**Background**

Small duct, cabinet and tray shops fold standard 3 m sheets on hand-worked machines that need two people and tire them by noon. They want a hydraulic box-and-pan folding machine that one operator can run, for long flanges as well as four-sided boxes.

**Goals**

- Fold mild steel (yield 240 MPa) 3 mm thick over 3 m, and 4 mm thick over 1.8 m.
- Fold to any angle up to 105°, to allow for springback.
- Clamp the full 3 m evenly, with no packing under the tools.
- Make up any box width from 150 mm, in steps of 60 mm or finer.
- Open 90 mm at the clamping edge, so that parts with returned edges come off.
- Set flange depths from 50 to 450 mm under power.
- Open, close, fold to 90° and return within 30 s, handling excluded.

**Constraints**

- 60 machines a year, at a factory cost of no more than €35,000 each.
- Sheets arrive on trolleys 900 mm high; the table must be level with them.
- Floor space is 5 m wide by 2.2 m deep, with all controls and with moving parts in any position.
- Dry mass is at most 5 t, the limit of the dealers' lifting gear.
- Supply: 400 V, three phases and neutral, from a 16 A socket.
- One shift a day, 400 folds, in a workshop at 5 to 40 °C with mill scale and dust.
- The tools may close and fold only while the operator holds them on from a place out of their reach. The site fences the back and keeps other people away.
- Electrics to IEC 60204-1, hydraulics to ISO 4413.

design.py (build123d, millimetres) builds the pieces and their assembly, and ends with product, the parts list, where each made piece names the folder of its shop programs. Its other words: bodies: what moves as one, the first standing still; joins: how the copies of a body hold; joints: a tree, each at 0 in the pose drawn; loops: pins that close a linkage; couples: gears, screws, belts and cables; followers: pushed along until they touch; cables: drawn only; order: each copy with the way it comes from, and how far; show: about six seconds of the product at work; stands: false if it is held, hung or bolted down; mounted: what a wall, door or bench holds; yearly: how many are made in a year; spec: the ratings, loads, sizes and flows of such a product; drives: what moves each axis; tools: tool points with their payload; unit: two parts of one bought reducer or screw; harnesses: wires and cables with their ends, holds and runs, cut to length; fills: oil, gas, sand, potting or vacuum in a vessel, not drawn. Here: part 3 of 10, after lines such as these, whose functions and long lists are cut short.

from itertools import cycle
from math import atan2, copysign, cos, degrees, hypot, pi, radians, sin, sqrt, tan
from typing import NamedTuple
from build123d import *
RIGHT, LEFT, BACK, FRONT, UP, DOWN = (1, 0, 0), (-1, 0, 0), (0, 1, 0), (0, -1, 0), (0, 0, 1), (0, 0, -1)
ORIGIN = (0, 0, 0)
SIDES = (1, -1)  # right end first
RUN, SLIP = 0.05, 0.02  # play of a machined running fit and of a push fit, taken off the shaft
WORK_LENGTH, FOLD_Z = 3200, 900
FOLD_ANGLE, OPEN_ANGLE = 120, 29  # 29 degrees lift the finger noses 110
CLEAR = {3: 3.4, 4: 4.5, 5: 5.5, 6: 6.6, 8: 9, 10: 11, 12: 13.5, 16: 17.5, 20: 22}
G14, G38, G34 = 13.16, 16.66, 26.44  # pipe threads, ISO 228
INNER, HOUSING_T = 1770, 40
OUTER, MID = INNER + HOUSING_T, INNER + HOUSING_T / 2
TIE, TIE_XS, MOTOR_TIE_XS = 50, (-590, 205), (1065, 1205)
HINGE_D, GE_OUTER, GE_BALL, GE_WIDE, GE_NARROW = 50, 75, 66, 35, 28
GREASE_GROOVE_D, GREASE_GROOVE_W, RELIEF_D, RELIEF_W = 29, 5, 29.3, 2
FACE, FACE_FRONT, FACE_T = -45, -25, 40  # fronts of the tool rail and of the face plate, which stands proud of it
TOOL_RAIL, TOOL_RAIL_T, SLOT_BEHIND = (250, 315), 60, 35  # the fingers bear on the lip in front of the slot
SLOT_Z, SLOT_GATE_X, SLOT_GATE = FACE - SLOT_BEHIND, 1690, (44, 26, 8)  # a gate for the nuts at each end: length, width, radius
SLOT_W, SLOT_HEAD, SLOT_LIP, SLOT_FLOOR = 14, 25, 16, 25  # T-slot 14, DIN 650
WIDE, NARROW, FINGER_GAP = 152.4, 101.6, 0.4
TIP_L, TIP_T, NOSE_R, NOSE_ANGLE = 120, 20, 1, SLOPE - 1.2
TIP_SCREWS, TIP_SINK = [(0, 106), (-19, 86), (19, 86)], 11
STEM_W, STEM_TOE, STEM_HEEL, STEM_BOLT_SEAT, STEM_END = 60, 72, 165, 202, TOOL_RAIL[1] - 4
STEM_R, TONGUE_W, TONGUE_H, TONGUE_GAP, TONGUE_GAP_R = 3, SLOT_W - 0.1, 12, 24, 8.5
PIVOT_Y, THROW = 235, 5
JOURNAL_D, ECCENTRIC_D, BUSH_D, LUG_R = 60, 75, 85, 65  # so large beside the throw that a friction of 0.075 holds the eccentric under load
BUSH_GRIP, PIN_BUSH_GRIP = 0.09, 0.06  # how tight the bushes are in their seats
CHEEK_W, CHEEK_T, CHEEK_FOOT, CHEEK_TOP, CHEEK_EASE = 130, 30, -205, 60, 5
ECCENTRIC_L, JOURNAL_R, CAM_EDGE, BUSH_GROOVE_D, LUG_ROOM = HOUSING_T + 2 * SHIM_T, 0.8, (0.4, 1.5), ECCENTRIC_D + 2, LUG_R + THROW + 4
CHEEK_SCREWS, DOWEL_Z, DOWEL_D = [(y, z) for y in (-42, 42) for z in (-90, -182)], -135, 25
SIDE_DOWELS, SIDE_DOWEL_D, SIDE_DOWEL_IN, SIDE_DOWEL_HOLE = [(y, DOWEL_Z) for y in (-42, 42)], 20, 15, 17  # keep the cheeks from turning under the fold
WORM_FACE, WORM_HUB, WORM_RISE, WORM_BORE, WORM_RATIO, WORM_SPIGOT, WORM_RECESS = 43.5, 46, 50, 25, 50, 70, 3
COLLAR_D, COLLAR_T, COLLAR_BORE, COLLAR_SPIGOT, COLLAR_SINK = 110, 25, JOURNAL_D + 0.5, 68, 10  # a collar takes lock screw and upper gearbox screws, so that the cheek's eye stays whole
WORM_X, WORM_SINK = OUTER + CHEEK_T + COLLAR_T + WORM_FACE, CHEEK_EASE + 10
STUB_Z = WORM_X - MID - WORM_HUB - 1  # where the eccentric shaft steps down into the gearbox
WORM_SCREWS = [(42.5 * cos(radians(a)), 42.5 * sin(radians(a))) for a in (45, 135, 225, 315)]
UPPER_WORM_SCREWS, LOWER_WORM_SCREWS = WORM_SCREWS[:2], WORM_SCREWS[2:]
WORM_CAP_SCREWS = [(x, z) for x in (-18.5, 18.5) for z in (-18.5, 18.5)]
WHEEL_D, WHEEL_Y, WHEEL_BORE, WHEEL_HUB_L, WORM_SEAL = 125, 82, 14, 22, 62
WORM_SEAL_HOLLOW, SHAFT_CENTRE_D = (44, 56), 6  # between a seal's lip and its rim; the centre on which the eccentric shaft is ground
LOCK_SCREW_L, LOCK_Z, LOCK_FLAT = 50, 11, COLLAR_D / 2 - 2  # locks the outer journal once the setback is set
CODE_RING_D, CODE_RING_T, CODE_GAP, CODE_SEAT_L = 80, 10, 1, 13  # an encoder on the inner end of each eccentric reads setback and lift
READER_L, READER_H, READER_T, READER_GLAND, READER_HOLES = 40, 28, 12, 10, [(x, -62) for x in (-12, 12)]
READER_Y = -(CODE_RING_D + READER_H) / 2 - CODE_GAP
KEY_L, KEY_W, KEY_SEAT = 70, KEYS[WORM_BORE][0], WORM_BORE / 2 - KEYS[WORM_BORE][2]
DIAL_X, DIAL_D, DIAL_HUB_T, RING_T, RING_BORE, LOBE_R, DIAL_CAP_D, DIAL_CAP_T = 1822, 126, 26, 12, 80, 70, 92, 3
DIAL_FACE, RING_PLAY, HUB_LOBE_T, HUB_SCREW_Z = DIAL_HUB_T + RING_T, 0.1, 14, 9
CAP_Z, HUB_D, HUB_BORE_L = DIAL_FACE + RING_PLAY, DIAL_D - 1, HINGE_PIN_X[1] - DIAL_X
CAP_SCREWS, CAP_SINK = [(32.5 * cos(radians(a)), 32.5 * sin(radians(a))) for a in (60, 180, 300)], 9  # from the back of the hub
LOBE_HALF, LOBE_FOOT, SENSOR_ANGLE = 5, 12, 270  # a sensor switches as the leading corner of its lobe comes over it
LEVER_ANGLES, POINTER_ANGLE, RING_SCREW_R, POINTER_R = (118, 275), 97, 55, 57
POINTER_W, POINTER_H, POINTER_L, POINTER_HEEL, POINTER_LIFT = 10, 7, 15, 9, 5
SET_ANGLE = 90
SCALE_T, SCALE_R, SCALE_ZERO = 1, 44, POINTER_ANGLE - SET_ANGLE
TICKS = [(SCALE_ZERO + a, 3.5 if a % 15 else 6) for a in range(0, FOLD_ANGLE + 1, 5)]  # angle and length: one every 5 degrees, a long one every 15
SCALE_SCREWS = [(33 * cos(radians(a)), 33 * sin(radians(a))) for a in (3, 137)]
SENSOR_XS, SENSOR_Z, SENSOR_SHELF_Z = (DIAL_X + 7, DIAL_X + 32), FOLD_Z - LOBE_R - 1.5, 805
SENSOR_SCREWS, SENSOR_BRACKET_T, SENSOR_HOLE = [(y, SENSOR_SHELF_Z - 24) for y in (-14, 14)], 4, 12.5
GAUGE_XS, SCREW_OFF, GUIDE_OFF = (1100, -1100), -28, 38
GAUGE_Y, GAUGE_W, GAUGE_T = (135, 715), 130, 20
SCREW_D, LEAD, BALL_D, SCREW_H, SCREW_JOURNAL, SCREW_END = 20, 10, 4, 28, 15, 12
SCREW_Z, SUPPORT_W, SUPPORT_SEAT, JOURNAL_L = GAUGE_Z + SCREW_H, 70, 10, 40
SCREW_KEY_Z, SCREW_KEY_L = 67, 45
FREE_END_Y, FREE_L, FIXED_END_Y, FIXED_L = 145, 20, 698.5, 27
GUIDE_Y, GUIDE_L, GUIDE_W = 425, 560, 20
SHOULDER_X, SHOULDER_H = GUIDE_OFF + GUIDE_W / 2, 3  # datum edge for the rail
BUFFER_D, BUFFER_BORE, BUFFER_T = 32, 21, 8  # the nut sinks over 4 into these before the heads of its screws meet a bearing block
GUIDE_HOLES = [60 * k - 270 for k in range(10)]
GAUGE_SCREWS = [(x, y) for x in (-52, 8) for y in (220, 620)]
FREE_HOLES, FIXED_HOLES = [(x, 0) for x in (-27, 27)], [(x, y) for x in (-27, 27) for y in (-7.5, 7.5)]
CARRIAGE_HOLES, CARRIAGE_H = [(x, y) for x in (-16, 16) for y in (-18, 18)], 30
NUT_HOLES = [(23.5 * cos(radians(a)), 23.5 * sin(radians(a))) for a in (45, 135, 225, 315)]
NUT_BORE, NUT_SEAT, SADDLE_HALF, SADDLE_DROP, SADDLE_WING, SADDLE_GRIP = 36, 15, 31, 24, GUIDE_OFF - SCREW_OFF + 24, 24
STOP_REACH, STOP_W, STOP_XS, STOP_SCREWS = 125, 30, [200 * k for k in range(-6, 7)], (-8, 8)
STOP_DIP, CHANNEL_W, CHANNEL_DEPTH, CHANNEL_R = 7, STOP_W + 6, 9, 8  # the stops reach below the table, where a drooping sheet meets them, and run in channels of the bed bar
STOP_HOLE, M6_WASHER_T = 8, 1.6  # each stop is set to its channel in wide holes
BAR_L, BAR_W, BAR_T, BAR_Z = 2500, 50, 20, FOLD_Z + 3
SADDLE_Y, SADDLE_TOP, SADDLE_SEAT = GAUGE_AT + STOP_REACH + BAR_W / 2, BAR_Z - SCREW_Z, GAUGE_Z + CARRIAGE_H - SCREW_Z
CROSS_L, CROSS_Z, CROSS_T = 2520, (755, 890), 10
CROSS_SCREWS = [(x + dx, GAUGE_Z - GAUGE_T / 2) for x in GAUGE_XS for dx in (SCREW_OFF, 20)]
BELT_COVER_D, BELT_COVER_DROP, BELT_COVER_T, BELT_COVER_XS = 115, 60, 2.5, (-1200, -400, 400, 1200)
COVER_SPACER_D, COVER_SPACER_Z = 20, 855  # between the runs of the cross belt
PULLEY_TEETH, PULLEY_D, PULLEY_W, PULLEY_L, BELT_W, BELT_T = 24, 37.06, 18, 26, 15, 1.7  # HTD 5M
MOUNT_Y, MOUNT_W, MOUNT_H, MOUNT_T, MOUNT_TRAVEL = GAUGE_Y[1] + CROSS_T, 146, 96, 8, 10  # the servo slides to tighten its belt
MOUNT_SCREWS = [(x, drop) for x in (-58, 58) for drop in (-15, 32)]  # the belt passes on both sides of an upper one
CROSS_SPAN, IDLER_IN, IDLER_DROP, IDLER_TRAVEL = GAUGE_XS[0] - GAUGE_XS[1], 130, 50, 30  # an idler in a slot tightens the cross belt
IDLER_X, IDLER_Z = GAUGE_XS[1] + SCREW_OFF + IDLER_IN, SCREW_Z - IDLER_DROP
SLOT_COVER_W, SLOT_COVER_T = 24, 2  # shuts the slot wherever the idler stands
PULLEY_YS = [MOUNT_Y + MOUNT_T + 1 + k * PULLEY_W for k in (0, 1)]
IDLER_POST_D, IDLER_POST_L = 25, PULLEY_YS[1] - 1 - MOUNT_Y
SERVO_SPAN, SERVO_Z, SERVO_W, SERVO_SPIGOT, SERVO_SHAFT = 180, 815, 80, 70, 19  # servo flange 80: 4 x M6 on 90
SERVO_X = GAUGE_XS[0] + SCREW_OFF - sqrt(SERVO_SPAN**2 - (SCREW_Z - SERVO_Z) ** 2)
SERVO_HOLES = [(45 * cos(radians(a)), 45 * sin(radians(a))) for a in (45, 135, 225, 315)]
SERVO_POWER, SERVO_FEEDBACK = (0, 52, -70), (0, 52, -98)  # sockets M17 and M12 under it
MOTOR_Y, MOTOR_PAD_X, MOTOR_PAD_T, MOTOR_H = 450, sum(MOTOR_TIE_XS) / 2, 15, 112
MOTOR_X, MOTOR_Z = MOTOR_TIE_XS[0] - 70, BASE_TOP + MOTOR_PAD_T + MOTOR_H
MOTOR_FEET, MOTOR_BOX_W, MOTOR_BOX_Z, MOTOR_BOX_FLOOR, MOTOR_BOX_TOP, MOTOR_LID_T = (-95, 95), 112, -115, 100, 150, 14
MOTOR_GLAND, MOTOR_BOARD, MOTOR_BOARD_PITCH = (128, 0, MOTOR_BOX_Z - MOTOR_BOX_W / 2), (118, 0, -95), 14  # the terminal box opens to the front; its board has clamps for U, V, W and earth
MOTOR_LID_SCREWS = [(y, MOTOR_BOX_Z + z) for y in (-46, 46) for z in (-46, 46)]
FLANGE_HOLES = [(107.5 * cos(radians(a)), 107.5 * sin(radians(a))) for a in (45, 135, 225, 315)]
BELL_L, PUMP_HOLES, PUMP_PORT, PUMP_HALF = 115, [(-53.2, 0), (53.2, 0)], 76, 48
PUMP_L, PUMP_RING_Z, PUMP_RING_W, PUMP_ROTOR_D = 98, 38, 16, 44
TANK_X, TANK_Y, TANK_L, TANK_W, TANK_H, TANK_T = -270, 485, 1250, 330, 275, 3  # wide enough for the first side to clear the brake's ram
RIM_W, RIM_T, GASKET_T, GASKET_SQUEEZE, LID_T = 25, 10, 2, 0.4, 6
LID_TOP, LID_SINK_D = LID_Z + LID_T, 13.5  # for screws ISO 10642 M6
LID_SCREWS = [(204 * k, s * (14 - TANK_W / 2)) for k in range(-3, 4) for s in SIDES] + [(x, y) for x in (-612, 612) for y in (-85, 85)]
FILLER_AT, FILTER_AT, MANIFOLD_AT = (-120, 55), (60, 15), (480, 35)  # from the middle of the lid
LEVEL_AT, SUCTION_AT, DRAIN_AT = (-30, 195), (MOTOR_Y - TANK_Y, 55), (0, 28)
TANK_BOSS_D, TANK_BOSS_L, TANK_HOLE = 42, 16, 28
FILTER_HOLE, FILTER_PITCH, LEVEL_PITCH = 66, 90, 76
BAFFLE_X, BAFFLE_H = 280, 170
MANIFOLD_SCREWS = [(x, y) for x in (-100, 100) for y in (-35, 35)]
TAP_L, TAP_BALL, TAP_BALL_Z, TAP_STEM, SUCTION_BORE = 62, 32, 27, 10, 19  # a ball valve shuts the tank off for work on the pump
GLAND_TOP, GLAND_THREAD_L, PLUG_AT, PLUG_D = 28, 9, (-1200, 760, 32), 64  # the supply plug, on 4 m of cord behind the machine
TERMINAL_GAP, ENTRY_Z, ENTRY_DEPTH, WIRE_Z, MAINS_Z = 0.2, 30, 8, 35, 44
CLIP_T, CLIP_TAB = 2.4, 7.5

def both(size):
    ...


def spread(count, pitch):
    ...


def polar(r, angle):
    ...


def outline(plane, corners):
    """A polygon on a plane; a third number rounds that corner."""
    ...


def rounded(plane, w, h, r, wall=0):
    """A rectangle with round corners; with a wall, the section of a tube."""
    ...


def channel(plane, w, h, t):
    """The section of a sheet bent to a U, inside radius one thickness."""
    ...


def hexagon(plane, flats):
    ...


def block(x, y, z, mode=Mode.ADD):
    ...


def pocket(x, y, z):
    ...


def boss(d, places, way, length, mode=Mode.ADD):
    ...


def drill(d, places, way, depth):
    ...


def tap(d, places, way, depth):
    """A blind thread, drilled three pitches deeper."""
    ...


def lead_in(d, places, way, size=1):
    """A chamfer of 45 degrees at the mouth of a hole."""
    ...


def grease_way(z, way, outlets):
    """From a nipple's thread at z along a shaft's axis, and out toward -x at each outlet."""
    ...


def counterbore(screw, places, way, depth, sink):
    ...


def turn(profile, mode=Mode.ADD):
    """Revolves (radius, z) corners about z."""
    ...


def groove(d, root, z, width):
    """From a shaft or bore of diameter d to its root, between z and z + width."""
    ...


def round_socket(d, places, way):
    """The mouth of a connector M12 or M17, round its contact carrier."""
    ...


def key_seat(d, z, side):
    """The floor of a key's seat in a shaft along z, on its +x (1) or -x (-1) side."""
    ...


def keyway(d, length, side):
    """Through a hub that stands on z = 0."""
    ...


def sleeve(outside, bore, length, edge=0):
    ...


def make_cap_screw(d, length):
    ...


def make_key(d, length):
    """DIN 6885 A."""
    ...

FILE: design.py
def make_finger_stem():
    """Lies on the rail's face and seats on its lower edge, keyed into the T-slot."""
    seat, back = TOOL_RAIL[0], FACE - TOOL_RAIL_T
    with BuildPart() as p:
        extrude(outline(Plane.YZ, [(TIP_L, 0), (STEM_END, 0, STEM_R), (STEM_END, FACE), (seat, FACE), (seat, back), (STEM_HEEL, back), (STEM_HEEL, -64, 6),
                                   (STEM_TOE, -42), (STEM_TOE, -TIP_T), (TIP_L, -TIP_T)]), STEM_W / 2, both=True)
        block(both(STEM_W), (seat, seat + TONGUE_H), (SLOT_Z - TONGUE_W / 2, SLOT_Z + TONGUE_W / 2))
        extrude(rounded(Plane((0, seat + TONGUE_GAP / 2, SLOT_Z)), TONGUE_GAP, TONGUE_GAP, TONGUE_GAP_R), SLOT_W / 2, both=True, mode=Mode.SUBTRACT)
        counterbore(12, [(0, STEM_TOE, SLOT_Z)], BACK, seat - STEM_TOE + 1, STEM_BOLT_SEAT - STEM_TOE)
        tap(10, [(x, y, -TIP_T) for x, y in TIP_SCREWS], DOWN, 14)
    return p.part


def finger_tip(width):
    """The sole rises toward its heel, so that the nose bears on the thickest sheet too."""
    with BuildPart() as p:
        extrude(outline(Plane.YZ, [(0, 0, NOSE_R), (TIP_L, 0), (TIP_L, -TIP_T), (TIP_T / tan(radians(NOSE_ANGLE)), -TIP_T)]), (width - FINGER_GAP) / 2, both=True)
        counterbore(10, [(x, y, 0) for x, y in TIP_SCREWS], DOWN, TIP_T, TIP_SINK)
    return p.part


def make_wide_tip():
    return finger_tip(WIDE)


def make_narrow_tip():
    return finger_tip(NARROW)


def make_slot_nut():
    """DIN 508, slot 14, M12; its shoulders bear on z = 0."""
    with BuildPart() as p:
        block(both(22), both(22), (0, 8))
        block(both(22), both(13.6), (-8, 0))
        drill(12, [(0, 0, -8)], UP, 16)
    return p.part


# Setback adjusters: z outward along the shaft, y up


def cheek():
    """Its face on z = 0 lies on the housing, and is eased where the arm swings."""
    extrude(outline(Plane.XY, [(-CHEEK_W / 2, CHEEK_FOOT), (CHEEK_W / 2, CHEEK_FOOT), (CHEEK_W / 2, CHEEK_TOP, 45), (-CHEEK_W / 2, CHEEK_TOP, 45)]), CHEEK_T)
    pocket(both(CHEEK_W), (-LUG_ROOM, CHEEK_TOP), (0, CHEEK_EASE))
    drill(JOURNAL_D, [ORIGIN], UP, CHEEK_T)
    lead_in(JOURNAL_D, [(0, 0, CHEEK_EASE)], UP)
    drill(DOWEL_D, [(0, DOWEL_Z, 0)], UP, CHEEK_T)
    lead_in(DOWEL_D, [(0, DOWEL_Z, 0)], UP)
    drill(SIDE_DOWEL_D, [(x, y, 0) for x, y in SIDE_DOWELS], UP, SIDE_DOWEL_HOLE)


def make_outer_cheek():
    with BuildPart() as p:
        cheek()
        counterbore(16, [(x, y, CHEEK_T) for x, y in CHEEK_SCREWS], DOWN, CHEEK_T, 16)
        counterbore(8, [(x, y, 0) for x, y in LOWER_WORM_SCREWS], UP, CHEEK_T, WORM_SINK)
        drill(COLLAR_SPIGOT + 2 * RUN, [(0, 0, CHEEK_T)], DOWN, WORM_RECESS)
    return p.part


def make_lock_collar():
    """Centred in the outer cheek and held by the gearbox's lower screws; the lock screw comes in from +x."""
    bore, spigot, recess, r = COLLAR_BORE / 2, COLLAR_SPIGOT / 2, WORM_SPIGOT / 2 + RUN, COLLAR_D / 2
    with BuildPart() as p:
        turn([(bore, -WORM_RECESS + 0.5), (spigot, -WORM_RECESS + 0.5), (spigot, 0), (r - 1, 0), (r, 1), (r, COLLAR_T - 1), (r - 1, COLLAR_T),
              (recess, COLLAR_T), (recess, COLLAR_T - WORM_RECESS), (bore, COLLAR_T - WORM_RECESS)])  # side face of a worm gearbox 050: spigot 70, 4 x M8 on 85
        counterbore(8, [(x, y, 0) for x, y in WORM_SCREWS], UP, COLLAR_T, COLLAR_SINK)
        pocket((LOCK_FLAT, r), both(COLLAR_D), (0, COLLAR_T))
        drill(12, [(0, 0, LOCK_Z)], RIGHT, r)
    return p.part


def make_inner_cheek():
    with BuildPart() as p:
        cheek()
        drill(16, [(x, y, 0) for x, y in CHEEK_SCREWS], UP, CHEEK_T)
        tap(4, [(x, y, CHEEK_T) for x, y in READER_HOLES], DOWN, 10)
    return p.part

def make_eccentric_shaft():
    """Origin in the middle of the arm; the throw points down at mid setback, and one nipple greases bush and journals"""
    start, hub, journal = -HOUSING_T / 2 - CHEEK_T - CODE_SEAT_L, WORM_X - MID, (HOUSING_T + CHEEK_T) / 2
    r, stub, step, end = (JOURNAL_D - RUN) / 2, (WORM_BORE - SLIP) / 2, STUB_Z, hub + WORM_HUB
    with BuildPart() as p:
        turn([(0, start), (r - 1, start), (r, start + 2), (r, step - 1), (r - 1, step), (stub, step), (stub, end - 1), (stub - 1, end), (0, end)])
        boss(ECCENTRIC_D - RUN, [(0, -THROW, -ECCENTRIC_L / 2)], UP, ECCENTRIC_L)
        fillet([p.edges().filter_by_position(Axis.Z, z - RUN, z + RUN).sort_by(SortBy.RADIUS)[0] for z in (*both(ECCENTRIC_L), step)], JOURNAL_R)
        chamfer(p.edges().filter_by(GeomType.CIRCLE).group_by(SortBy.RADIUS)[-1].sort_by(Axis.Z)[0], *CAM_EDGE,
                reference=p.faces().filter_by(Plane.XY).sort_by_distance((0, -JOURNAL_D, -ECCENTRIC_L / 2))[0])  # leads it into the bush
        grease_way(start, UP, [-journal, 0, journal])
        turn([(0, end - SHAFT_CENTRE_D / 2), (SHAFT_CENTRE_D / 2, end), (0, end)], Mode.SUBTRACT)
        with BuildSketch(Plane((0, KEY_SEAT, hub), UP, BACK)):
            SlotOverall(KEY_L, KEY_W)
        extrude(amount=KEY_W, mode=Mode.SUBTRACT)
    return p.part


def make_lock_screw():
    """Its brass tip spares the journal."""
    with BuildPart() as p:
        add(make_cap_screw(12, LOCK_SCREW_L - 5))
        boss(9, [ORIGIN], DOWN, LOCK_SCREW_L)
    return p.part


def make_encoder_ring():
    with BuildPart() as p:
        add(sleeve(CODE_RING_D, JOURNAL_D, CODE_RING_T, 0.5))
        drill(4, [(0, 0, CODE_RING_T / 2)], RIGHT, CODE_RING_D / 2)
    return p.part


def make_encoder_head():
    """Lies under its ring; its lead leaves at either end."""
    with BuildPart() as p:
        extrude(rounded(Plane((0, READER_Y, 0)), READER_L, READER_H, 3), READER_T)
        boss(9, [(-READER_L / 2 - READER_GLAND, READER_Y, READER_T / 2)], RIGHT, READER_L + 2 * READER_GLAND)
        drill(CLEAR[4], [(x, y, 0) for x, y in READER_HOLES], UP, READER_T)
    return p.part


def make_pivot_bush():
    """Its bore closes to size as it is pressed into the arm; a groove spreads the grease round the eccentric."""
    r, bore, length = (BUSH_D + BUSH_GRIP) / 2, (ECCENTRIC_D + BUSH_GRIP) / 2, HOUSING_T
    with BuildPart() as p:
        turn([(bore + 1, 0), (r - 0.5, 0), (r, 2), (r, length - 2), (r - 0.5, length), (bore + 1, length), (bore, length - 1), (bore, 1)])
        drill(BUSH_GROOVE_D, [(0, 0, (length - GREASE_GROOVE_W) / 2)], UP, GREASE_GROOVE_W)
    return p.part


def make_worm_gearbox_case():
    """Output along x, worm along y above it."""
    with BuildPart() as p:
        extrude(rounded(Plane((0, 0, 12), BACK, RIGHT), 120, 144, 3), 42.5, both=True)
        for s in SIDES:
            extrude(rounded(Plane((s * 42.5, 0, 12), BACK, (s, 0, 0)), 108, 130, 4), -18, mode=Mode.SUBTRACT)
            pocket(both(85), (s * 58, s * 60), (-25, 45))
            pocket(both(85), both(60), (12 + s * 70, 12 + s * 72))
            block(both(76), (s * 30, s * 33), (35, 78))
            for z in (-42, 42, 52):
                block(both(76), (s * 33, s * 55), (z, z + 3))
        for z in (58, 66):
            block(both(64), both(62), (z, z + 2))
        boss(104, [(-40, 0, 0)], RIGHT, 80)
        boss(16, [(-WORM_FACE, y, z) for y, z in WORM_SCREWS], RIGHT, 2 * WORM_FACE)
        boss(WORM_SPIGOT, [(-WORM_HUB, 0, 0)], RIGHT, 2 * WORM_HUB)
        boss(58, [(0, -60, WORM_RISE)], BACK, 120)
        boss(66, [(0, 56, WORM_RISE)], BACK, 10)
        boss(8.5, [(x, 66, WORM_RISE + z) for x, z in WORM_CAP_SCREWS], BACK, 5)
        for x, z in WORM_CAP_SCREWS:
            extrude(hexagon(Plane((x, 71, WORM_RISE + z), RIGHT, BACK), 4), -2.5, mode=Mode.SUBTRACT)
        drill(40 + RUN, [(-WORM_HUB, 0, 0)], RIGHT, 2 * WORM_HUB)
        drill(80, [(-12.1, 0, 0)], RIGHT, 24.2)
        drill(24 + RUN, [(0, -50.1, WORM_RISE)], BACK, 100.2)
        drill(WHEEL_BORE + RUN, [(0, 0, WORM_RISE)], BACK, 66)
        for s in SIDES:
            drill(WORM_SEAL + RUN, [(s * WORM_HUB, 0, 0)], (-s, 0, 0), 8.1)
            drill(8, [(s * WORM_FACE, y, z) for y, z in WORM_SCREWS], (-s, 0, 0), 14)
    return p.part


def make_worm_gearbox_cover():
    """The machined face of the outer side: a ring with screw pads, open ribs and the heads of its own screws."""
    with BuildPart() as p:
        with BuildSketch():
            Circle(40)
            with Locations(*WORM_SCREWS):
                Circle(8)
            with PolarLocations(44, 4):
                Trapezoid(22, 12, 70, rotation=-90)
            with PolarLocations(43, 4):
                Trapezoid(13, 7, 70, rotation=-90, mode=Mode.SUBTRACT)
            with PolarLocations(44, 4, 68):
                Circle(4.5)
            Circle(WORM_SPIGOT / 2, mode=Mode.SUBTRACT)
        extrude(amount=2.5)
        turn([(WORM_SEAL / 2 + 0.5, 2.5), (37, 2.5), (37, 4), (WORM_SEAL / 2 + 0.5, 4)])
        drill(8, [(x, y, 0) for x, y in WORM_SCREWS], UP, 2.5)
        for angle in range(68, 360, 90):
            extrude(hexagon(Plane((*polar(44, angle), 2.5)), 4), -2, mode=Mode.SUBTRACT)
    return p.part


def make_worm_gearbox_wheel():
    """Hollow shaft 25 with a keyway 8, and its two seals; z along it, y up."""
    with BuildPart() as p:
        Cylinder(20, 2 * WORM_HUB)
        Cylinder(37.5, 24)
        for s in SIDES:
            boss(WORM_SEAL, [(0, 0, s * (WORM_HUB - 8))], (0, 0, s), 7)
            groove(*WORM_SEAL_HOLLOW, s * (WORM_HUB - 2.5), s * 2)
        Cylinder(WORM_BORE / 2, 2 * WORM_HUB, mode=Mode.SUBTRACT)
        pocket(both(8), (0, 15.8), both(2 * WORM_HUB))
    return p.part


def make_worm_gearbox_worm():
    with BuildPart() as p:
        Cylinder(12, 100)
        boss(WHEEL_BORE, [ORIGIN], UP, WHEEL_Y + WHEEL_HUB_L)
        add(key_seat(WHEEL_BORE, WHEEL_Y + WHEEL_HUB_L / 2, 1) * make_key(WHEEL_BORE, 18))
    return p.part


def make_handwheel():
    r = WHEEL_D / 2
    with BuildPart() as p:
        turn([(WHEEL_BORE / 2, 0), (15, 0), (15, 12), (r - 12, 18), (r - 12, 14), (r, 14, 5), (r, 38, 5), (r - 14, 38, 4), (r - 14, 26), (15, WHEEL_HUB_L), (WHEEL_BORE / 2, WHEEL_HUB_L)])
        for angle in range(30, 360, 60):
            extrude(outline(Plane.XY.rotated((0, 0, angle)), [(18, -5, 2), (44, -20, 3), (48, 0, 30), (44, 20, 3), (18, 5, 2)]), 30, mode=Mode.SUBTRACT)
        revolve(outline(Plane.XZ.shift_origin((r - 12, 0, 0)), [(0, 26), (7, 26), (7, 42), (10, 44), (12, 92, 5), (0, 92)]), Axis((r - 12, 0, 0), UP))
        drill(6, [(0, 0, 6)], LEFT, 15)
        keyway(WHEEL_BORE, WHEEL_HUB_L, 1)
    return p.part


# Angle dial: the lobe of the hub tells home, that of the ring ends the fold


def lobed_disc(angle, thickness):
    ramps = [polar(DIAL_D / 2 - 2, angle - LOBE_FOOT), (*polar(LOBE_R, angle - LOBE_HALF), 2), (*polar(LOBE_R, angle + LOBE_HALF), 2), polar(DIAL_D / 2 - 2, angle + LOBE_FOOT)]
    lobe = outline(Plane.XY, ramps)
    with BuildSketch() as shape:
        Circle(DIAL_D / 2)
        add(lobe)
        fillet([shape.vertices().sort_by_distance((*foot, 0))[0] for foot in ramps[::3]], 6.5)
    extrude(shape.sketch, thickness)


def make_dial_hub():
    with BuildPart() as p:
        lobed_disc(SENSOR_ANGLE - LOBE_HALF, HUB_LOBE_T)
        boss(HUB_D, [ORIGIN], UP, DIAL_HUB_T)
        drill(HINGE_D, [ORIGIN], UP, DIAL_HUB_T)
        lead_in(HINGE_D, [ORIGIN], UP)
        drill(8, [(0, 0, HUB_SCREW_Z)], BACK, DIAL_D / 2)
        drill(CLEAR[8], [(0, DIAL_D / 2, HUB_SCREW_Z)], FRONT, 20)
        counterbore(6, [(x, y, 0) for x, y in CAP_SCREWS], UP, DIAL_HUB_T, CAP_SINK)
    return p.part


def make_angle_ring():
    with BuildPart() as p:
        lobed_disc(SENSOR_ANGLE + SET_ANGLE + LOBE_HALF, RING_T)
        drill(RING_BORE, [ORIGIN], UP, RING_T)
        lead_in(RING_BORE, [ORIGIN], UP)
        drill(6, [(*polar(RING_SCREW_R, a), 0) for a in LEVER_ANGLES], UP, RING_T)
        drill(4, [(*polar(POINTER_R, POINTER_ANGLE), 0)], UP, RING_T)
    return p.part


def make_dial_cap():
    """Centred in the hub's bore; the ring turns on it, and the levers press the ring against its flange."""
    pilot, spigot, r, top = (HINGE_D - RUN) / 2, RING_BORE / 2 - RUN, DIAL_CAP_D / 2, CAP_Z + DIAL_CAP_T
    with BuildPart() as p:
        turn([(0, HUB_BORE_L), (pilot - 1, HUB_BORE_L), (pilot, HUB_BORE_L + 1), (pilot, DIAL_HUB_T), (spigot - 1, DIAL_HUB_T), (spigot, DIAL_HUB_T + 1), (spigot, CAP_Z),
              (r, CAP_Z), (r, top - 0.5), (r - 0.5, top), (0, top)])
        tap(6, [(x, y, DIAL_HUB_T) for x, y in CAP_SCREWS], UP, 10)
        tap(4, [(x, y, top) for x, y in SCALE_SCREWS], DOWN, 9)
    return p.part


def make_angle_scale():
    with BuildPart() as p:
        with BuildSketch():
            with BuildLine():
                arc = CenterArc((0, 0), SCALE_R - 8, SCALE_ZERO - 6, FOLD_ANGLE + 18)
            SlotArc(arc, 18)
        extrude(amount=SCALE_T)
        with BuildSketch(Plane.XY.offset(SCALE_T)):
            for angle, length in TICKS:
                with Locations(Rot(0, 0, angle) * Pos(SCALE_R, 0)):
                    Rectangle(length, 0.4, align=(Align.MAX, Align.CENTER))
        extrude(amount=-0.3, mode=Mode.SUBTRACT)
        drill(CLEAR[4], [(x, y, 0) for x, y in SCALE_SCREWS], UP, SCALE_T)
    return p.part


def make_pointer():
    """Its tip reaches over the cap and the scale."""
    half = POINTER_W / 2
    with BuildPart() as p:
        extrude(outline(Plane.XY, [(half, -half, 2), (half, half, 2), (1 - POINTER_HEEL, half), (-POINTER_L, 0, 0.5), (1 - POINTER_HEEL, -half)]), POINTER_H)
        pocket((-POINTER_L, -POINTER_HEEL), both(POINTER_W), (0, POINTER_LIFT))
        drill(CLEAR[4], [ORIGIN], UP, POINTER_H)
    return p.part


def make_clamping_lever():
    """The stud's tip is at the origin."""
    with BuildPart() as p:
        turn([(0, 0), (3, 0), (3, 16), (7, 16), (7, 32), (5, 35), (0, 35)])
        extrude(outline(Plane.XZ, [(0, 24), (45, 33, 2), (45, 39, 2), (0, 33)]), 4, both=True)
    return p.part


def make_sensor_bracket():
    """Holes for two barrel sensors M12 x 1."""
    t = SENSOR_BRACKET_T
    with BuildPart() as p:
        extrude(outline(Plane.XZ, [(0, -34), (0, 0, 2 * t), (58, 0), (58, -t), (t, -t, t), (t, -34)]), 22, both=True)
        drill(SENSOR_HOLE, [(x - OUTER, 0, 0) for x in SENSOR_XS], DOWN, t)
        drill(CLEAR[5], [(0, y, z - SENSOR_SHELF_Z) for y, z in SENSOR_SCREWS], RIGHT, t)
    return p.part


def make_proximity_sensor():
    with BuildPart() as p:
        turn([(0, 0), (6, 0), (6, -45), (4, -48), (4, -55), (0, -55)])
    return p.part


def clip_loop(bore):
    """The middle of a P-clip's loop, from under its screw."""
    r = (bore + CLIP_T) / 2
    return -r - CLIP_TAB, 0, r


def make_cable_clip(bore):
    """Origin under its screw; the cable runs along y."""
    x, _, z = clip_loop(bore)
    with BuildPart() as p:
        extrude(outline(Plane.XY, [(5, -5, 4), (5, 5, 4), (x, 5), (x, -5)]), CLIP_T)
        boss(bore + CLIP_T, [(x, -5, z)], BACK, 10)
        drill(bore, [(x, -5, z)], BACK, 10)
        drill(CLEAR[4], [ORIGIN], UP, CLIP_T)
    return p.part


# Back gauge


def make_gauge_base():
    with BuildPart() as p:
        block(both(GAUGE_W), GAUGE_Y, (-GAUGE_T, 0))
        block((SHOULDER_X, GAUGE_W / 2), GAUGE_Y, (0, SHOULDER_H))
        counterbore(8, [(x, y, 0) for x, y in GAUGE_SCREWS], DOWN, GAUGE_T, 9)
        tap(5, [(GUIDE_OFF, GUIDE_Y + y, 0) for y in GUIDE_HOLES], DOWN, 13)
        tap(6, [(SCREW_OFF + x, FREE_END_Y + y, 0) for x, y in FREE_HOLES] + [(SCREW_OFF + x, FIXED_END_Y + y, 0) for x, y in FIXED_HOLES], DOWN, 14)
        tap(8, [(x - GAUGE_XS[0], GAUGE_Y[1], -GAUGE_T / 2) for x, _ in CROSS_SCREWS[:2]], FRONT, 18)
    return p.part


def guide_section(play):
    flank, waist = GUIDE_W / 2 + play, 7.3 + play
    side = [(flank, 0), (flank, 7), (waist, 9.5), (waist, 11.5), (flank, 14), (flank, 17.5 + play)]
    return outline(Plane.XZ, side + [(-x, z) for x, z in side[::-1]])


def make_guide_rail():
    with BuildPart() as p:
        extrude(guide_section(0), GUIDE_L / 2, both=True)
        drill(6, [(0, y, 0) for y in GUIDE_HOLES], UP, 17.5)
        drill(9.5, [(0, y, 9) for y in GUIDE_HOLES], UP, 8.5)
    return p.part


def small_nipple(seat, way):
    for d, start, length in ((8, 0, 4), (4.5, 4, 3), (6.5, 7, 3)):
        boss(d, [Vector(seat) + Vector(way) * start], way, length)


def make_guide_carriage():
    with BuildPart() as p:
        block(both(44), both(50.5), (4.6, CARRIAGE_H))
        block(both(42), both(77.5), (4.6, CARRIAGE_H - 1))
        small_nipple((0, 38, 23.5), BACK)
        extrude(guide_section(RUN), 40, both=True, mode=Mode.SUBTRACT)
        drill(5, [(x, y, CARRIAGE_H) for x, y in CARRIAGE_HOLES], DOWN, 8)
    return p.part


def screw_support(length, holes):
    """BK 15 and BF 15: axis along y through the origin."""
    with BuildPart() as p:
        block(both(SUPPORT_W), both(length), (-SCREW_H, SUPPORT_SEAT))
        block(both(40), both(length), (SUPPORT_SEAT, 20))
        drill(SCREW_JOURNAL + RUN, [(0, -length / 2, 0)], BACK, length)
        drill(CLEAR[6], [(x, y, -SCREW_H) for x, y in holes], UP, SCREW_H + SUPPORT_SEAT)
    return p.part


def make_fixed_support():
    return screw_support(FIXED_L, FIXED_HOLES)


def make_free_support():
    return screw_support(FREE_L, FREE_HOLES)


def make_ball_screw():
    """Origin at the shoulder that seats on the fixed bearing; the drive end points to +z."""
    thread, end = FIXED_END_Y - FREE_END_Y - (FIXED_L + FREE_L) / 2 - 1, PULLEY_YS[1] + PULLEY_L - FIXED_END_Y + FIXED_L / 2
    r, journal, stub = SCREW_D / 2, SCREW_JOURNAL / 2, SCREW_END / 2
    with BuildPart() as track:
        with BuildLine() as one_turn:
            Helix(LEAD, LEAD, r + 0.5)
        with BuildSketch(Plane.XZ):
            with Locations((r + 0.5, 0)):
                Circle(BALL_D / 2)
        sweep(path=one_turn.wire(), is_frenet=True)
    with BuildPart() as p:
        turn([(0, -thread - 18), (journal, -thread - 18), (journal, -thread), (r, -thread), (r, 0), (journal, 0), (journal, JOURNAL_L), (stub, JOURNAL_L), (stub, end), (0, end)])
        add(key_seat(SCREW_END, SCREW_KEY_Z, -1) * make_key(SCREW_END, SCREW_KEY_L), mode=Mode.SUBTRACT)
        with Locations(*[(0, 0, -LEAD * k - 3) for k in range(1, int(thread / LEAD) + 1)]):
            add(track.part, mode=Mode.SUBTRACT)
    return p.part


def make_ball_nut():
    """The flange seats on z = 0 and has the grease nipple; the body points to -z."""
    with BuildPart() as p:
        boss(58, [ORIGIN], UP, 10)
        Box(58, 44, 20, mode=Mode.INTERSECT)
        boss(NUT_BORE - SLIP, [ORIGIN], DOWN, 40)
        small_nipple((-28, 0, 5), LEFT)
        drill(SCREW_D + RUN, [(0, 0, 10)], DOWN, 50)
        drill(CLEAR[6], [(x, y, 0) for x, y in NUT_HOLES], UP, 10)
    return p.part


def make_gauge_buffer():
    return sleeve(BUFFER_D, BUFFER_BORE, BUFFER_T)


def make_gauge_saddle():
    """Takes a ball nut 20 (bore 36, M6 on 47) and a square carriage 20 (32 x 36); origin on the screw."""
    span, half, top, seat = GUIDE_OFF - SCREW_OFF, SADDLE_HALF, SADDLE_TOP, SADDLE_SEAT
    with BuildPart() as p:
        extrude(outline(Plane.XZ, [(-half, -SADDLE_DROP), (half, -SADDLE_DROP), (half, seat), (SADDLE_WING, seat), (SADDLE_WING, top), (-half, top)]), BAR_W / 2, both=True)
        pocket((-half, half), (NUT_SEAT, BAR_W / 2), (-SADDLE_DROP, top))
        drill(NUT_BORE, [(0, NUT_SEAT, 0)], FRONT, BAR_W)
        lead_in(NUT_BORE, [(0, NUT_SEAT, 0)], FRONT)
        tap(6, [(x, NUT_SEAT, z) for x, z in NUT_HOLES], FRONT, 12)
        counterbore(5, [(span + x, y, top) for x, y in CARRIAGE_HOLES], DOWN, top - seat, top - seat - SADDLE_GRIP)
        tap(8, [(0, 0, top), (span, 0, top)], DOWN, 17)
    return p.part


def make_gauge_bar():
    with BuildPart() as p:
        block(both(BAR_L), both(BAR_W), (0, BAR_T))
        counterbore(8, [(x + dx, 0, BAR_T) for x in GAUGE_XS for dx in (SCREW_OFF, GUIDE_OFF)], DOWN, BAR_T, 9)
        drill(STOP_HOLE, [(x + dx, BAR_W / 2, BAR_T / 2) for x in STOP_XS for dx in STOP_SCREWS], FRONT, BAR_W)
    return p.part


def make_gauge_stop():
    """Thin enough to pass under the stems; origin in its stop face, level with the table."""
    top = BAR_Z + BAR_T - FOLD_Z
    with BuildPart() as p:
        extrude(outline(Plane.YZ, [(0, -STOP_DIP), (STOP_REACH, -STOP_DIP), (STOP_REACH, top), (STOP_REACH - 30, top), (0, 6)]), STOP_W / 2, both=True)
        tap(6, [(x, STOP_REACH, top - BAR_T / 2) for x in STOP_SCREWS], FRONT, 13)
    return p.part


def make_drive_plate():
    with BuildPart() as p:
        block(both(CROSS_L), (0, CROSS_T), CROSS_Z)
        with BuildSketch(Plane.XZ):
            with Locations((SERVO_X, SERVO_Z)):
                RectangleRounded(SERVO_W + MOUNT_TRAVEL + 3, SERVO_W + 3, 5)
            with Locations((IDLER_X, IDLER_Z)):
                SlotCenterToCenter(IDLER_TRAVEL, CLEAR[10], rotation=90)
        extrude(amount=-CROSS_T, mode=Mode.SUBTRACT)
        drill(30, [(x + SCREW_OFF, 0, SCREW_Z) for x in GAUGE_XS], BACK, CROSS_T)
        drill(CLEAR[8], [(x, 0, z) for x, z in CROSS_SCREWS], BACK, CROSS_T)
        drill(6, [(SERVO_X + x, 0, SERVO_Z - drop) for x, drop in MOUNT_SCREWS], BACK, CROSS_T)
        drill(CLEAR[8], [(x, 0, COVER_SPACER_Z) for x in BELT_COVER_XS], BACK, CROSS_T)
    return p.part


def make_servo_mount():
    with BuildPart() as p:
        with BuildSketch():
            RectangleRounded(MOUNT_W, MOUNT_H, 8)
            with Locations(*MOUNT_SCREWS):
                SlotCenterToCenter(MOUNT_TRAVEL, CLEAR[6], mode=Mode.SUBTRACT)
        extrude(amount=MOUNT_T)
        drill(SERVO_SPIGOT, [ORIGIN], UP, MOUNT_T)
        lead_in(SERVO_SPIGOT, [ORIGIN], UP, 0.5)
        drill(6, [(x, y, 0) for x, y in SERVO_HOLES], UP, MOUNT_T)
    return p.part


def make_idler_post():
    return sleeve(IDLER_POST_D, CLEAR[10], IDLER_POST_L, 0.5)


def make_slot_cover():
    with BuildPart() as p:
        with BuildSketch():
            SlotCenterToCenter(2 * IDLER_TRAVEL, SLOT_COVER_W)
        extrude(amount=SLOT_COVER_T)
        drill(CLEAR[10], [ORIGIN], UP, SLOT_COVER_T)
    return p.part


def belt_cover_line(inset, r):
    """From the drive plate's top edge round to its lower one, which is the origin; the floor slopes at 45 degrees."""
    top, rear, floor, slant = CROSS_Z[1] - CROSS_Z[0] - inset, BELT_COVER_D - inset, inset - BELT_COVER_DROP, inset / sqrt(2)
    return [(0, top), (rear, top, r), (rear, floor, r), (2 * slant - floor, floor, r), (slant, slant)]


def make_belt_cover():
    t = BELT_COVER_T
    with BuildPart() as p:
        extrude(outline(Plane.YZ, belt_cover_line(0, 2 * t) + belt_cover_line(t, t)[::-1]), CROSS_L / 2, both=True)
    return p.part


def make_belt_cover_end():
    t = BELT_COVER_T
    with BuildPart() as p:
        extrude(outline(Plane.YZ, belt_cover_line(t, t)[:-1] + [(0, t * sqrt(2))]), t / 2, both=True)
    return p.part


def make_cover_spacer():
    with BuildPart() as p:
        boss(COVER_SPACER_D, [ORIGIN], UP, BELT_COVER_D - BELT_COVER_T)
        tap(8, [ORIGIN], UP, 18)
    return p.part


def toothed_rim():
    """Teeth between two flanges."""
    with BuildSketch(Plane.XY.offset(1)) as teeth:
        Circle(PULLEY_D / 2)
        with PolarLocations(PULLEY_D / 2 - 0.6, PULLEY_TEETH):
            Circle(1.55, mode=Mode.SUBTRACT)
    extrude(teeth.sketch, PULLEY_W - 2)
    boss(43, [ORIGIN, (0, 0, PULLEY_W - 1)], UP, 1)


def make_pulley(bore):
    with BuildPart() as p:
        toothed_rim()
        boss(30, [ORIGIN], UP, PULLEY_L)
        drill(bore, [ORIGIN], UP, PULLEY_L)
        drill(4, [(0, 0, PULLEY_L - 5)], RIGHT, 15)
        keyway(bore, PULLEY_L, -1)
    return p.part


def make_idler_wheel():
    with BuildPart() as p:
        toothed_rim()
        drill(16 + RUN, [ORIGIN], UP, PULLEY_W)
        drill(26 + RUN, [(0, 0, 2.9)], UP, PULLEY_W - 5.8)
    return p.part


def make_idler_hub():
    with BuildPart() as p:
        boss(16, [(0, 0, -1)], UP, PULLEY_W + 2)
        boss(26, [(0, 0, 3)], UP, PULLEY_W - 6)
        drill(10 + RUN, [(0, 0, -1)], UP, PULLEY_W + 2)
    return p.part


def make_servo_belt():
    with BuildPart() as p:
        with BuildSketch():
            with Locations((SERVO_SPAN / 2, 0)):
                SlotCenterToCenter(SERVO_SPAN, PULLEY_D + 2 * BELT_T)
                SlotCenterToCenter(SERVO_SPAN, PULLEY_D, mode=Mode.SUBTRACT)
        extrude(amount=BELT_W)
    return p.part


def make_cross_belt():
    """Round both screws' pulleys and the idler."""
    with BuildPart() as p:
        for r, mode in ((PULLEY_D / 2 + BELT_T, Mode.ADD), (PULLEY_D / 2, Mode.SUBTRACT)):
            with BuildSketch():
                Polygon((0, 0), (CROSS_SPAN - IDLER_IN, -IDLER_DROP), (CROSS_SPAN, 0), align=None)
                offset(amount=r)
            extrude(amount=BELT_W, mode=mode)
    return p.part


def make_servo_case():
    with BuildPart() as p:
        extrude(rounded(Plane.XY, SERVO_W, SERVO_W, 5), -8)
        block(both(SERVO_W), both(SERVO_W), (-112, -8))
        drill(22, [(1.12 * x, 1.12 * y, -8) for x, y in SERVO_HOLES], DOWN, 104)
        boss(SERVO_SPIGOT - SLIP, [ORIGIN], UP, 3)
        block(both(24), (40, SERVO_POWER[1]), (SERVO_FEEDBACK[2] - 12, SERVO_POWER[2] + 12))
        round_socket(17, [SERVO_POWER], FRONT)
        round_socket(12, [SERVO_FEEDBACK], FRONT)
        drill(CLEAR[6], [(x, y, 0) for x, y in SERVO_HOLES], DOWN, 8)
        drill(SERVO_SHAFT + RUN, [(0, 0, 3)], DOWN, 83)
        drill(39, [(0, 0, -24.9)], DOWN, 35.2)
    return p.part


def make_servo_shaft():
    with BuildPart() as p:
        boss(SERVO_SHAFT, [(0, 0, -80)], UP, 115)
        boss(38, [(0, 0, -25)], DOWN, 35)
        add(key_seat(SERVO_SHAFT, 21, -1) * make_key(SERVO_SHAFT, 22))
    return p.part


# Power unit


def make_motor_case():
    with BuildPart() as p:
        with BuildSketch(Plane.XY.offset(-58)):
            Circle(95)
            with PolarLocations(100, 19, -45, 285):
                Rectangle(20, 4)
        extrude(amount=-172)
        turn([(0, -332), (92, -332), (111, -315, 15), (111, -230), (95, -230), (95, -30), (75, -14), (125, -14), (125, 0), (90, 0), (90, 4), (80, 4), (80, 0), (0, 0)])
        for x in MOTOR_FEET:
            block((0.5 * x, 1.17 * x), (-MOTOR_H, 14 - MOTOR_H), (-228, -52))
            block((0.5 * x, 0.66 * x), (-MOTOR_H, -60), (-228, -52))
        extrude(rounded(Plane((90, 0, MOTOR_BOX_Z), BACK, RIGHT), MOTOR_BOX_W, MOTOR_BOX_W, 10), MOTOR_BOX_TOP - 90)
        extrude(rounded(Plane((MOTOR_BOX_TOP, 0, MOTOR_BOX_Z), BACK, RIGHT), MOTOR_BOX_W - 18, MOTOR_BOX_W - 18, 22), MOTOR_BOX_FLOOR - MOTOR_BOX_TOP, mode=Mode.SUBTRACT)
        block((MOTOR_BOX_FLOOR, MOTOR_BOARD[0] + 10), both(4 * MOTOR_BOARD_PITCH), (MOTOR_BOARD[2], MOTOR_BOARD[2] + 22))
        drill(5, [(MOTOR_BOARD[0], y, MOTOR_BOARD[2]) for y in spread(4, MOTOR_BOARD_PITCH)], UP, ENTRY_DEPTH)
        drill(5, [(MOTOR_BOX_TOP, y, z) for y, z in MOTOR_LID_SCREWS], LEFT, 10)
        boss(22, [(0, 90, -140)], BACK, 26)
        drill(8, [(0, 116, -140)], FRONT, 14)  # for an eye bolt
        drill(20, [MOTOR_GLAND], UP, GLAND_THREAD_L + 1)
        for r in (30, 48, 66):
            turn([(r, -332), (r + 10, -332), (r + 10, -329), (r, -329)], Mode.SUBTRACT)
        drill(12, [(x, -MOTOR_H, MOTOR_X - tie) for x in MOTOR_FEET for tie in MOTOR_TIE_XS], BACK, 14)
        drill(14.5, [(x, y, 0) for x, y in FLANGE_HOLES], DOWN, 14)
        drill(30 + RUN, [ORIGIN], DOWN, 280)
        drill(105, [(0, 0, -79.9)], DOWN, 120.2)
    return p.part


def make_motor_lid():
    """Of the terminal box, in the motor's frame."""
    seat = Plane((MOTOR_BOX_TOP, 0, MOTOR_BOX_Z), BACK, RIGHT)
    with BuildPart() as p:
        extrude(rounded(seat, MOTOR_BOX_W, MOTOR_BOX_W, 10), MOTOR_LID_T)
        extrude(rounded(seat, MOTOR_BOX_W + 6, MOTOR_BOX_W + 6, 12), 4)
        extrude(rounded(seat, MOTOR_BOX_W - 18, MOTOR_BOX_W - 18, 22), MOTOR_LID_T - 3, mode=Mode.SUBTRACT)
        drill(CLEAR[5], [(MOTOR_BOX_TOP, y, z) for y, z in MOTOR_LID_SCREWS], RIGHT, MOTOR_LID_T)
    return p.part


def make_motor_shaft():
    with BuildPart() as p:
        turn([(0, -280), (15, -280), (15, 0), (14, 0), (14, 60), (0, 60)])
        boss(104, [(0, 0, -80)], DOWN, 120)
        block(both(8), (10, 17), (5, 55))
    return p.part

def make_bell_housing():
    """IEC 112 B5 on one face, SAE A on the other; bars across both windows keep fingers from the coupling."""
    with BuildPart() as p:
        turn([(90.05, 0), (125, 0), (125, 16), (96, 16), (68, BELL_L - 16), (68, BELL_L), (41.3, BELL_L), (41.3, BELL_L - 18), (60, BELL_L - 18), (86, 16), (86, 5), (90.05, 5)])
        with BuildSketch(Plane((0, 0, 62), BACK, RIGHT)):
            RectangleRounded(62, 52, 16)
            with GridLocations(10.75, 0, 5, 1):
                Rectangle(3, 52, mode=Mode.SUBTRACT)
        extrude(amount=100, both=True, mode=Mode.SUBTRACT)
        drill(12, [(x, y, 0) for x, y in FLANGE_HOLES], UP, 16)
        drill(10, [(x, y, BELL_L) for x, y in PUMP_HOLES], DOWN, 18)
    return p.part


def make_coupling():
    with BuildPart() as p:
        turn([(14, 0), (32.5, 0), (32.5, 35), (30, 35), (30, 55), (32.5, 55), (32.5, 82), (7.94, 82), (7.94, 55), (14, 55)])
        pocket(both(8), (0, 17.3), (0, 40))
        pocket(both(4), (0, 9.9), (55, 82))
        drill(8, [(0, 0, 22)], LEFT, 32.5)
    return p.part


def make_pump_case():
    """The flange seats on z = 0, the body lies above; suction G3/4 below (-y) and pressure G3/8 on top lead to both sides of the eccentric chamber."""
    with BuildPart() as p:
        extrude(outline(Plane.XY, [(-76, 0, 12), (0, -62, 46), (76, 0, 12), (0, 62, 46)]), 11)
        boss(82.55, [ORIGIN], DOWN, 6.3)
        boss(70, [ORIGIN], UP, PUMP_L)
        for start, end in ((24, PUMP_RING_Z - 1), (PUMP_RING_Z, PUMP_RING_Z + PUMP_RING_W), (PUMP_RING_Z + PUMP_RING_W + 1, PUMP_L)):
            extrude(rounded(Plane.XY.offset(start), 80, 2 * PUMP_HALF, 20), end - start)
        for x in both(54):
            for y in both(62):
                extrude(hexagon(Plane((x, y, PUMP_L)), 13), 5)
        drill(11, [(x, y, 0) for x, y in PUMP_HOLES], UP, 11)
        drill(15.88 + RUN, [(0, 0, -6.3)], UP, 76.3)
        drill(PUMP_ROTOR_D + 5, [(2.1, 0, PUMP_RING_Z - RUN)], UP, PUMP_RING_W + 2 * RUN)
        for s, thread in zip(SIDES, (G38, G34)):
            drill(thread, [(0, s * PUMP_HALF, PUMP_PORT)], (0, -s, 0), 18)
            drill(thread - 7, [(0, s * PUMP_HALF, PUMP_PORT)], (0, -s, 0), 30)
            extrude(rounded(Plane((0, s * PUMP_ROTOR_D / 2, PUMP_PORT)), thread - 3, 9, 4), PUMP_RING_Z + PUMP_RING_W - PUMP_PORT, mode=Mode.SUBTRACT)
    return p.part


def make_pump_shaft():
    with BuildPart() as p:
        boss(15.88, [(0, 0, -32)], UP, 102)
        boss(PUMP_ROTOR_D, [(0, 0, PUMP_RING_Z)], UP, PUMP_RING_W)
        block(both(3.97), (6, 9.7), (-30, -10))
    return p.part


def make_tank_trough():
    with BuildPart() as p:
        extrude(channel(Plane.YZ, TANK_W, TANK_H, TANK_T), TANK_L / 2, both=True)
        drill(10.5, [(LEVEL_AT[0], TANK_W / 2, LEVEL_AT[1] + z) for z in both(LEVEL_PITCH)], FRONT, TANK_T)
    return p.part


def tank_end(port):
    half = TANK_W / 2 - TANK_T
    with BuildPart() as p:
        extrude(outline(Plane.YZ, [(-half, TANK_H), (-half, TANK_T, TANK_T), (half, TANK_T, TANK_T), (half, TANK_H)]), TANK_T / 2, both=True)
        drill(TANK_HOLE, [(-TANK_T / 2, *port)], RIGHT, TANK_T)
    return p.part


def make_tank_suction_end():
    return tank_end(SUCTION_AT)


def make_tank_drain_end():
    return tank_end(DRAIN_AT)


def make_tank_baffle():
    """Oil goes over it; the cut corners let the tank drain."""
    half, cut = TANK_W / 2 - TANK_T, 20
    side = [(half - cut, TANK_T), (half, TANK_T + cut), (half, BAFFLE_H)]
    with BuildPart() as p:
        extrude(outline(Plane.YZ, side + [(-y, z) for y, z in side[::-1]]), TANK_T / 2, both=True)
    return p.part


def make_suction_strainer():
    with BuildPart() as p:
        stud_end(G34)
        turn([(0, 8), (32, 8), (32, 14), (30, 14), (30, 104), (32, 104), (32, 110), (0, 110)])
        drill(SUCTION_BORE, [(0, 0, -12)], UP, 116)
        drill(SUCTION_BORE, [(-32, 0, z) for z in (32, 59, 86)], RIGHT, 64)  # the gauze is left out
    return p.part


def make_tank_boss():
    """Port G3/4."""
    return sleeve(TANK_BOSS_D, G34, TANK_BOSS_L)


def tank_ring(thickness, hole):
    with BuildPart() as p:
        extrude(rounded(Plane.XY, TANK_L, TANK_W, 3), thickness)
        extrude(rounded(Plane.XY, TANK_L - 2 * RIM_W, TANK_W - 2 * RIM_W, 8), thickness, mode=Mode.SUBTRACT)
        drill(hole, [(x, y, 0) for x, y in LID_SCREWS], UP, thickness)
    return p.part


def make_tank_rim():
    return tank_ring(RIM_T, 6)


def make_tank_gasket():
    return tank_ring(GASKET_T, CLEAR[6])


def make_tank_lid():
    with BuildPart() as p:
        extrude(rounded(Plane.XY, TANK_L, TANK_W, 3), LID_T)
        drill(CLEAR[6], [(x, y, 0) for x, y in LID_SCREWS], UP, LID_T)
        lead_in(CLEAR[6], [(x, y, LID_T) for x, y in LID_SCREWS], DOWN, (LID_SINK_D - CLEAR[6]) / 2)
        drill(TANK_HOLE, [(*FILLER_AT, 0)], UP, LID_T)
        drill(FILTER_HOLE, [(*FILTER_AT, 0)], UP, LID_T)
        drill(6, [(FILTER_AT[0], FILTER_AT[1] + y, 0) for y in both(FILTER_PITCH)], UP, LID_T)
        drill(CLEAR[8], [(MANIFOLD_AT[0] + x, MANIFOLD_AT[1] + y, 0) for x, y in MANIFOLD_SCREWS], UP, LID_T)
    return p.part


def make_filler_breather():
    with BuildPart() as p:
        turn([(9, -14), (G34 / 2, -14), (G34 / 2, 0), (24, 0), (24, 6), (18, 6), (18, 20), (36, 20), (36, 52, 10), (0, 52), (0, 40), (9, 40)])
    return p.part


def make_return_filter():
    """The oil goes round the element, in through its core, and out below."""
    with BuildPart() as p:
        turn([(0, -90), (30, -90, 8), (30, 0), (39, 0), (39, 42), (32, 45), (32, 55, 3), (0, 55)])
        with BuildSketch():
            SlotCenterToCenter(FILTER_PITCH, 16, rotation=90)
        extrude(amount=10)
        boss(32, [(0, 0, 22)], RIGHT, 50)
        groove(42, 54, -80, 114)
        drill(20, [(0, 0, -90)], UP, 90)
        drill(12, [(-22, 0, z) for z in (-65, -40, -15)], RIGHT, 44)  # the paper is left out
        drill(G38, [(50, 0, 22)], LEFT, 26)
        drill(6.5, [(0, y, 0) for y in both(FILTER_PITCH)], UP, 10)
    return p.part


def make_level_gauge():
    """The oil rises in it through two hollow bolts; marks at the lowest and highest level."""
    bolts = [(0, y, 0) for y in both(LEVEL_PITCH)]
    with BuildPart() as p:
        extrude(rounded(Plane.XY, 35, 108, 5), 22)
        extrude(rounded(Plane.XY.offset(22), 14, 54, 6), -3, mode=Mode.SUBTRACT)
        boss(10, bolts, DOWN, 16)
        for _, y, _ in bolts:
            extrude(hexagon(Plane((0, y, 22)), 17), 5)
            drill(4, [(0, y, -16)], UP, 28)
            pocket(both(28), (y / 2 - 0.5, y / 2 + 0.5), (21.5, 22))
        drill(8, [(0, -LEVEL_PITCH / 2 - 4, 12)], BACK, LEVEL_PITCH + 8)
    return p.part


def make_suction_valve_body():
    """Screws into the tank's boss at z = 0; the stem stands along x."""
    centre = (0, 0, TAP_BALL_Z)
    with BuildPart() as p:
        stud_end(G34)
        turn([(0, 8), (15, 8), (20, 14), (20, 40), (15, 46), (0, 46)])
        extrude(hexagon(Plane.XY.offset(46), 32), TAP_L - 46)
        boss(18, [centre], RIGHT, 30)
        drill(SUCTION_BORE, [(0, 0, -12)], UP, TAP_L)
        drill(G34, [(0, 0, TAP_L)], DOWN, 16)
        drill(TAP_STEM + RUN, [centre], RIGHT, 30)
        with Locations(centre):
            Sphere(TAP_BALL / 2 + RUN, rotation=(0, 0, 180), mode=Mode.SUBTRACT)
    return p.part


def make_suction_valve_ball():
    """With stem and lever; open when the lever lies along the hose."""
    with BuildPart() as p:
        Sphere(TAP_BALL / 2, rotation=(0, 0, 180))
        boss(TAP_STEM, [ORIGIN], RIGHT, 40)
        extrude(outline(Plane.XZ, [(31, -10), (31, 16), (43, 30), (43, 95), (46, 95), (46, 29), (34, 15), (34, -10)]), 9, both=True)
        extrude(hexagon(Plane.YZ.offset(34), 13), 5)
        Cylinder(SUCTION_BORE / 2, TAP_BALL, mode=Mode.SUBTRACT)
    return p.part


def make_screw_plug(thread, length, key):
    """DIN 908."""
    collar = round(thread + 5.2) / 2
    with BuildPart() as p:
        turn([(0, -length), (thread / 2, -length), (thread / 2, 0), (collar, 0), (collar, 5), (0, 5)])
        extrude(hexagon(Plane.XY.offset(5), key), -8, mode=Mode.SUBTRACT)
    return p.part
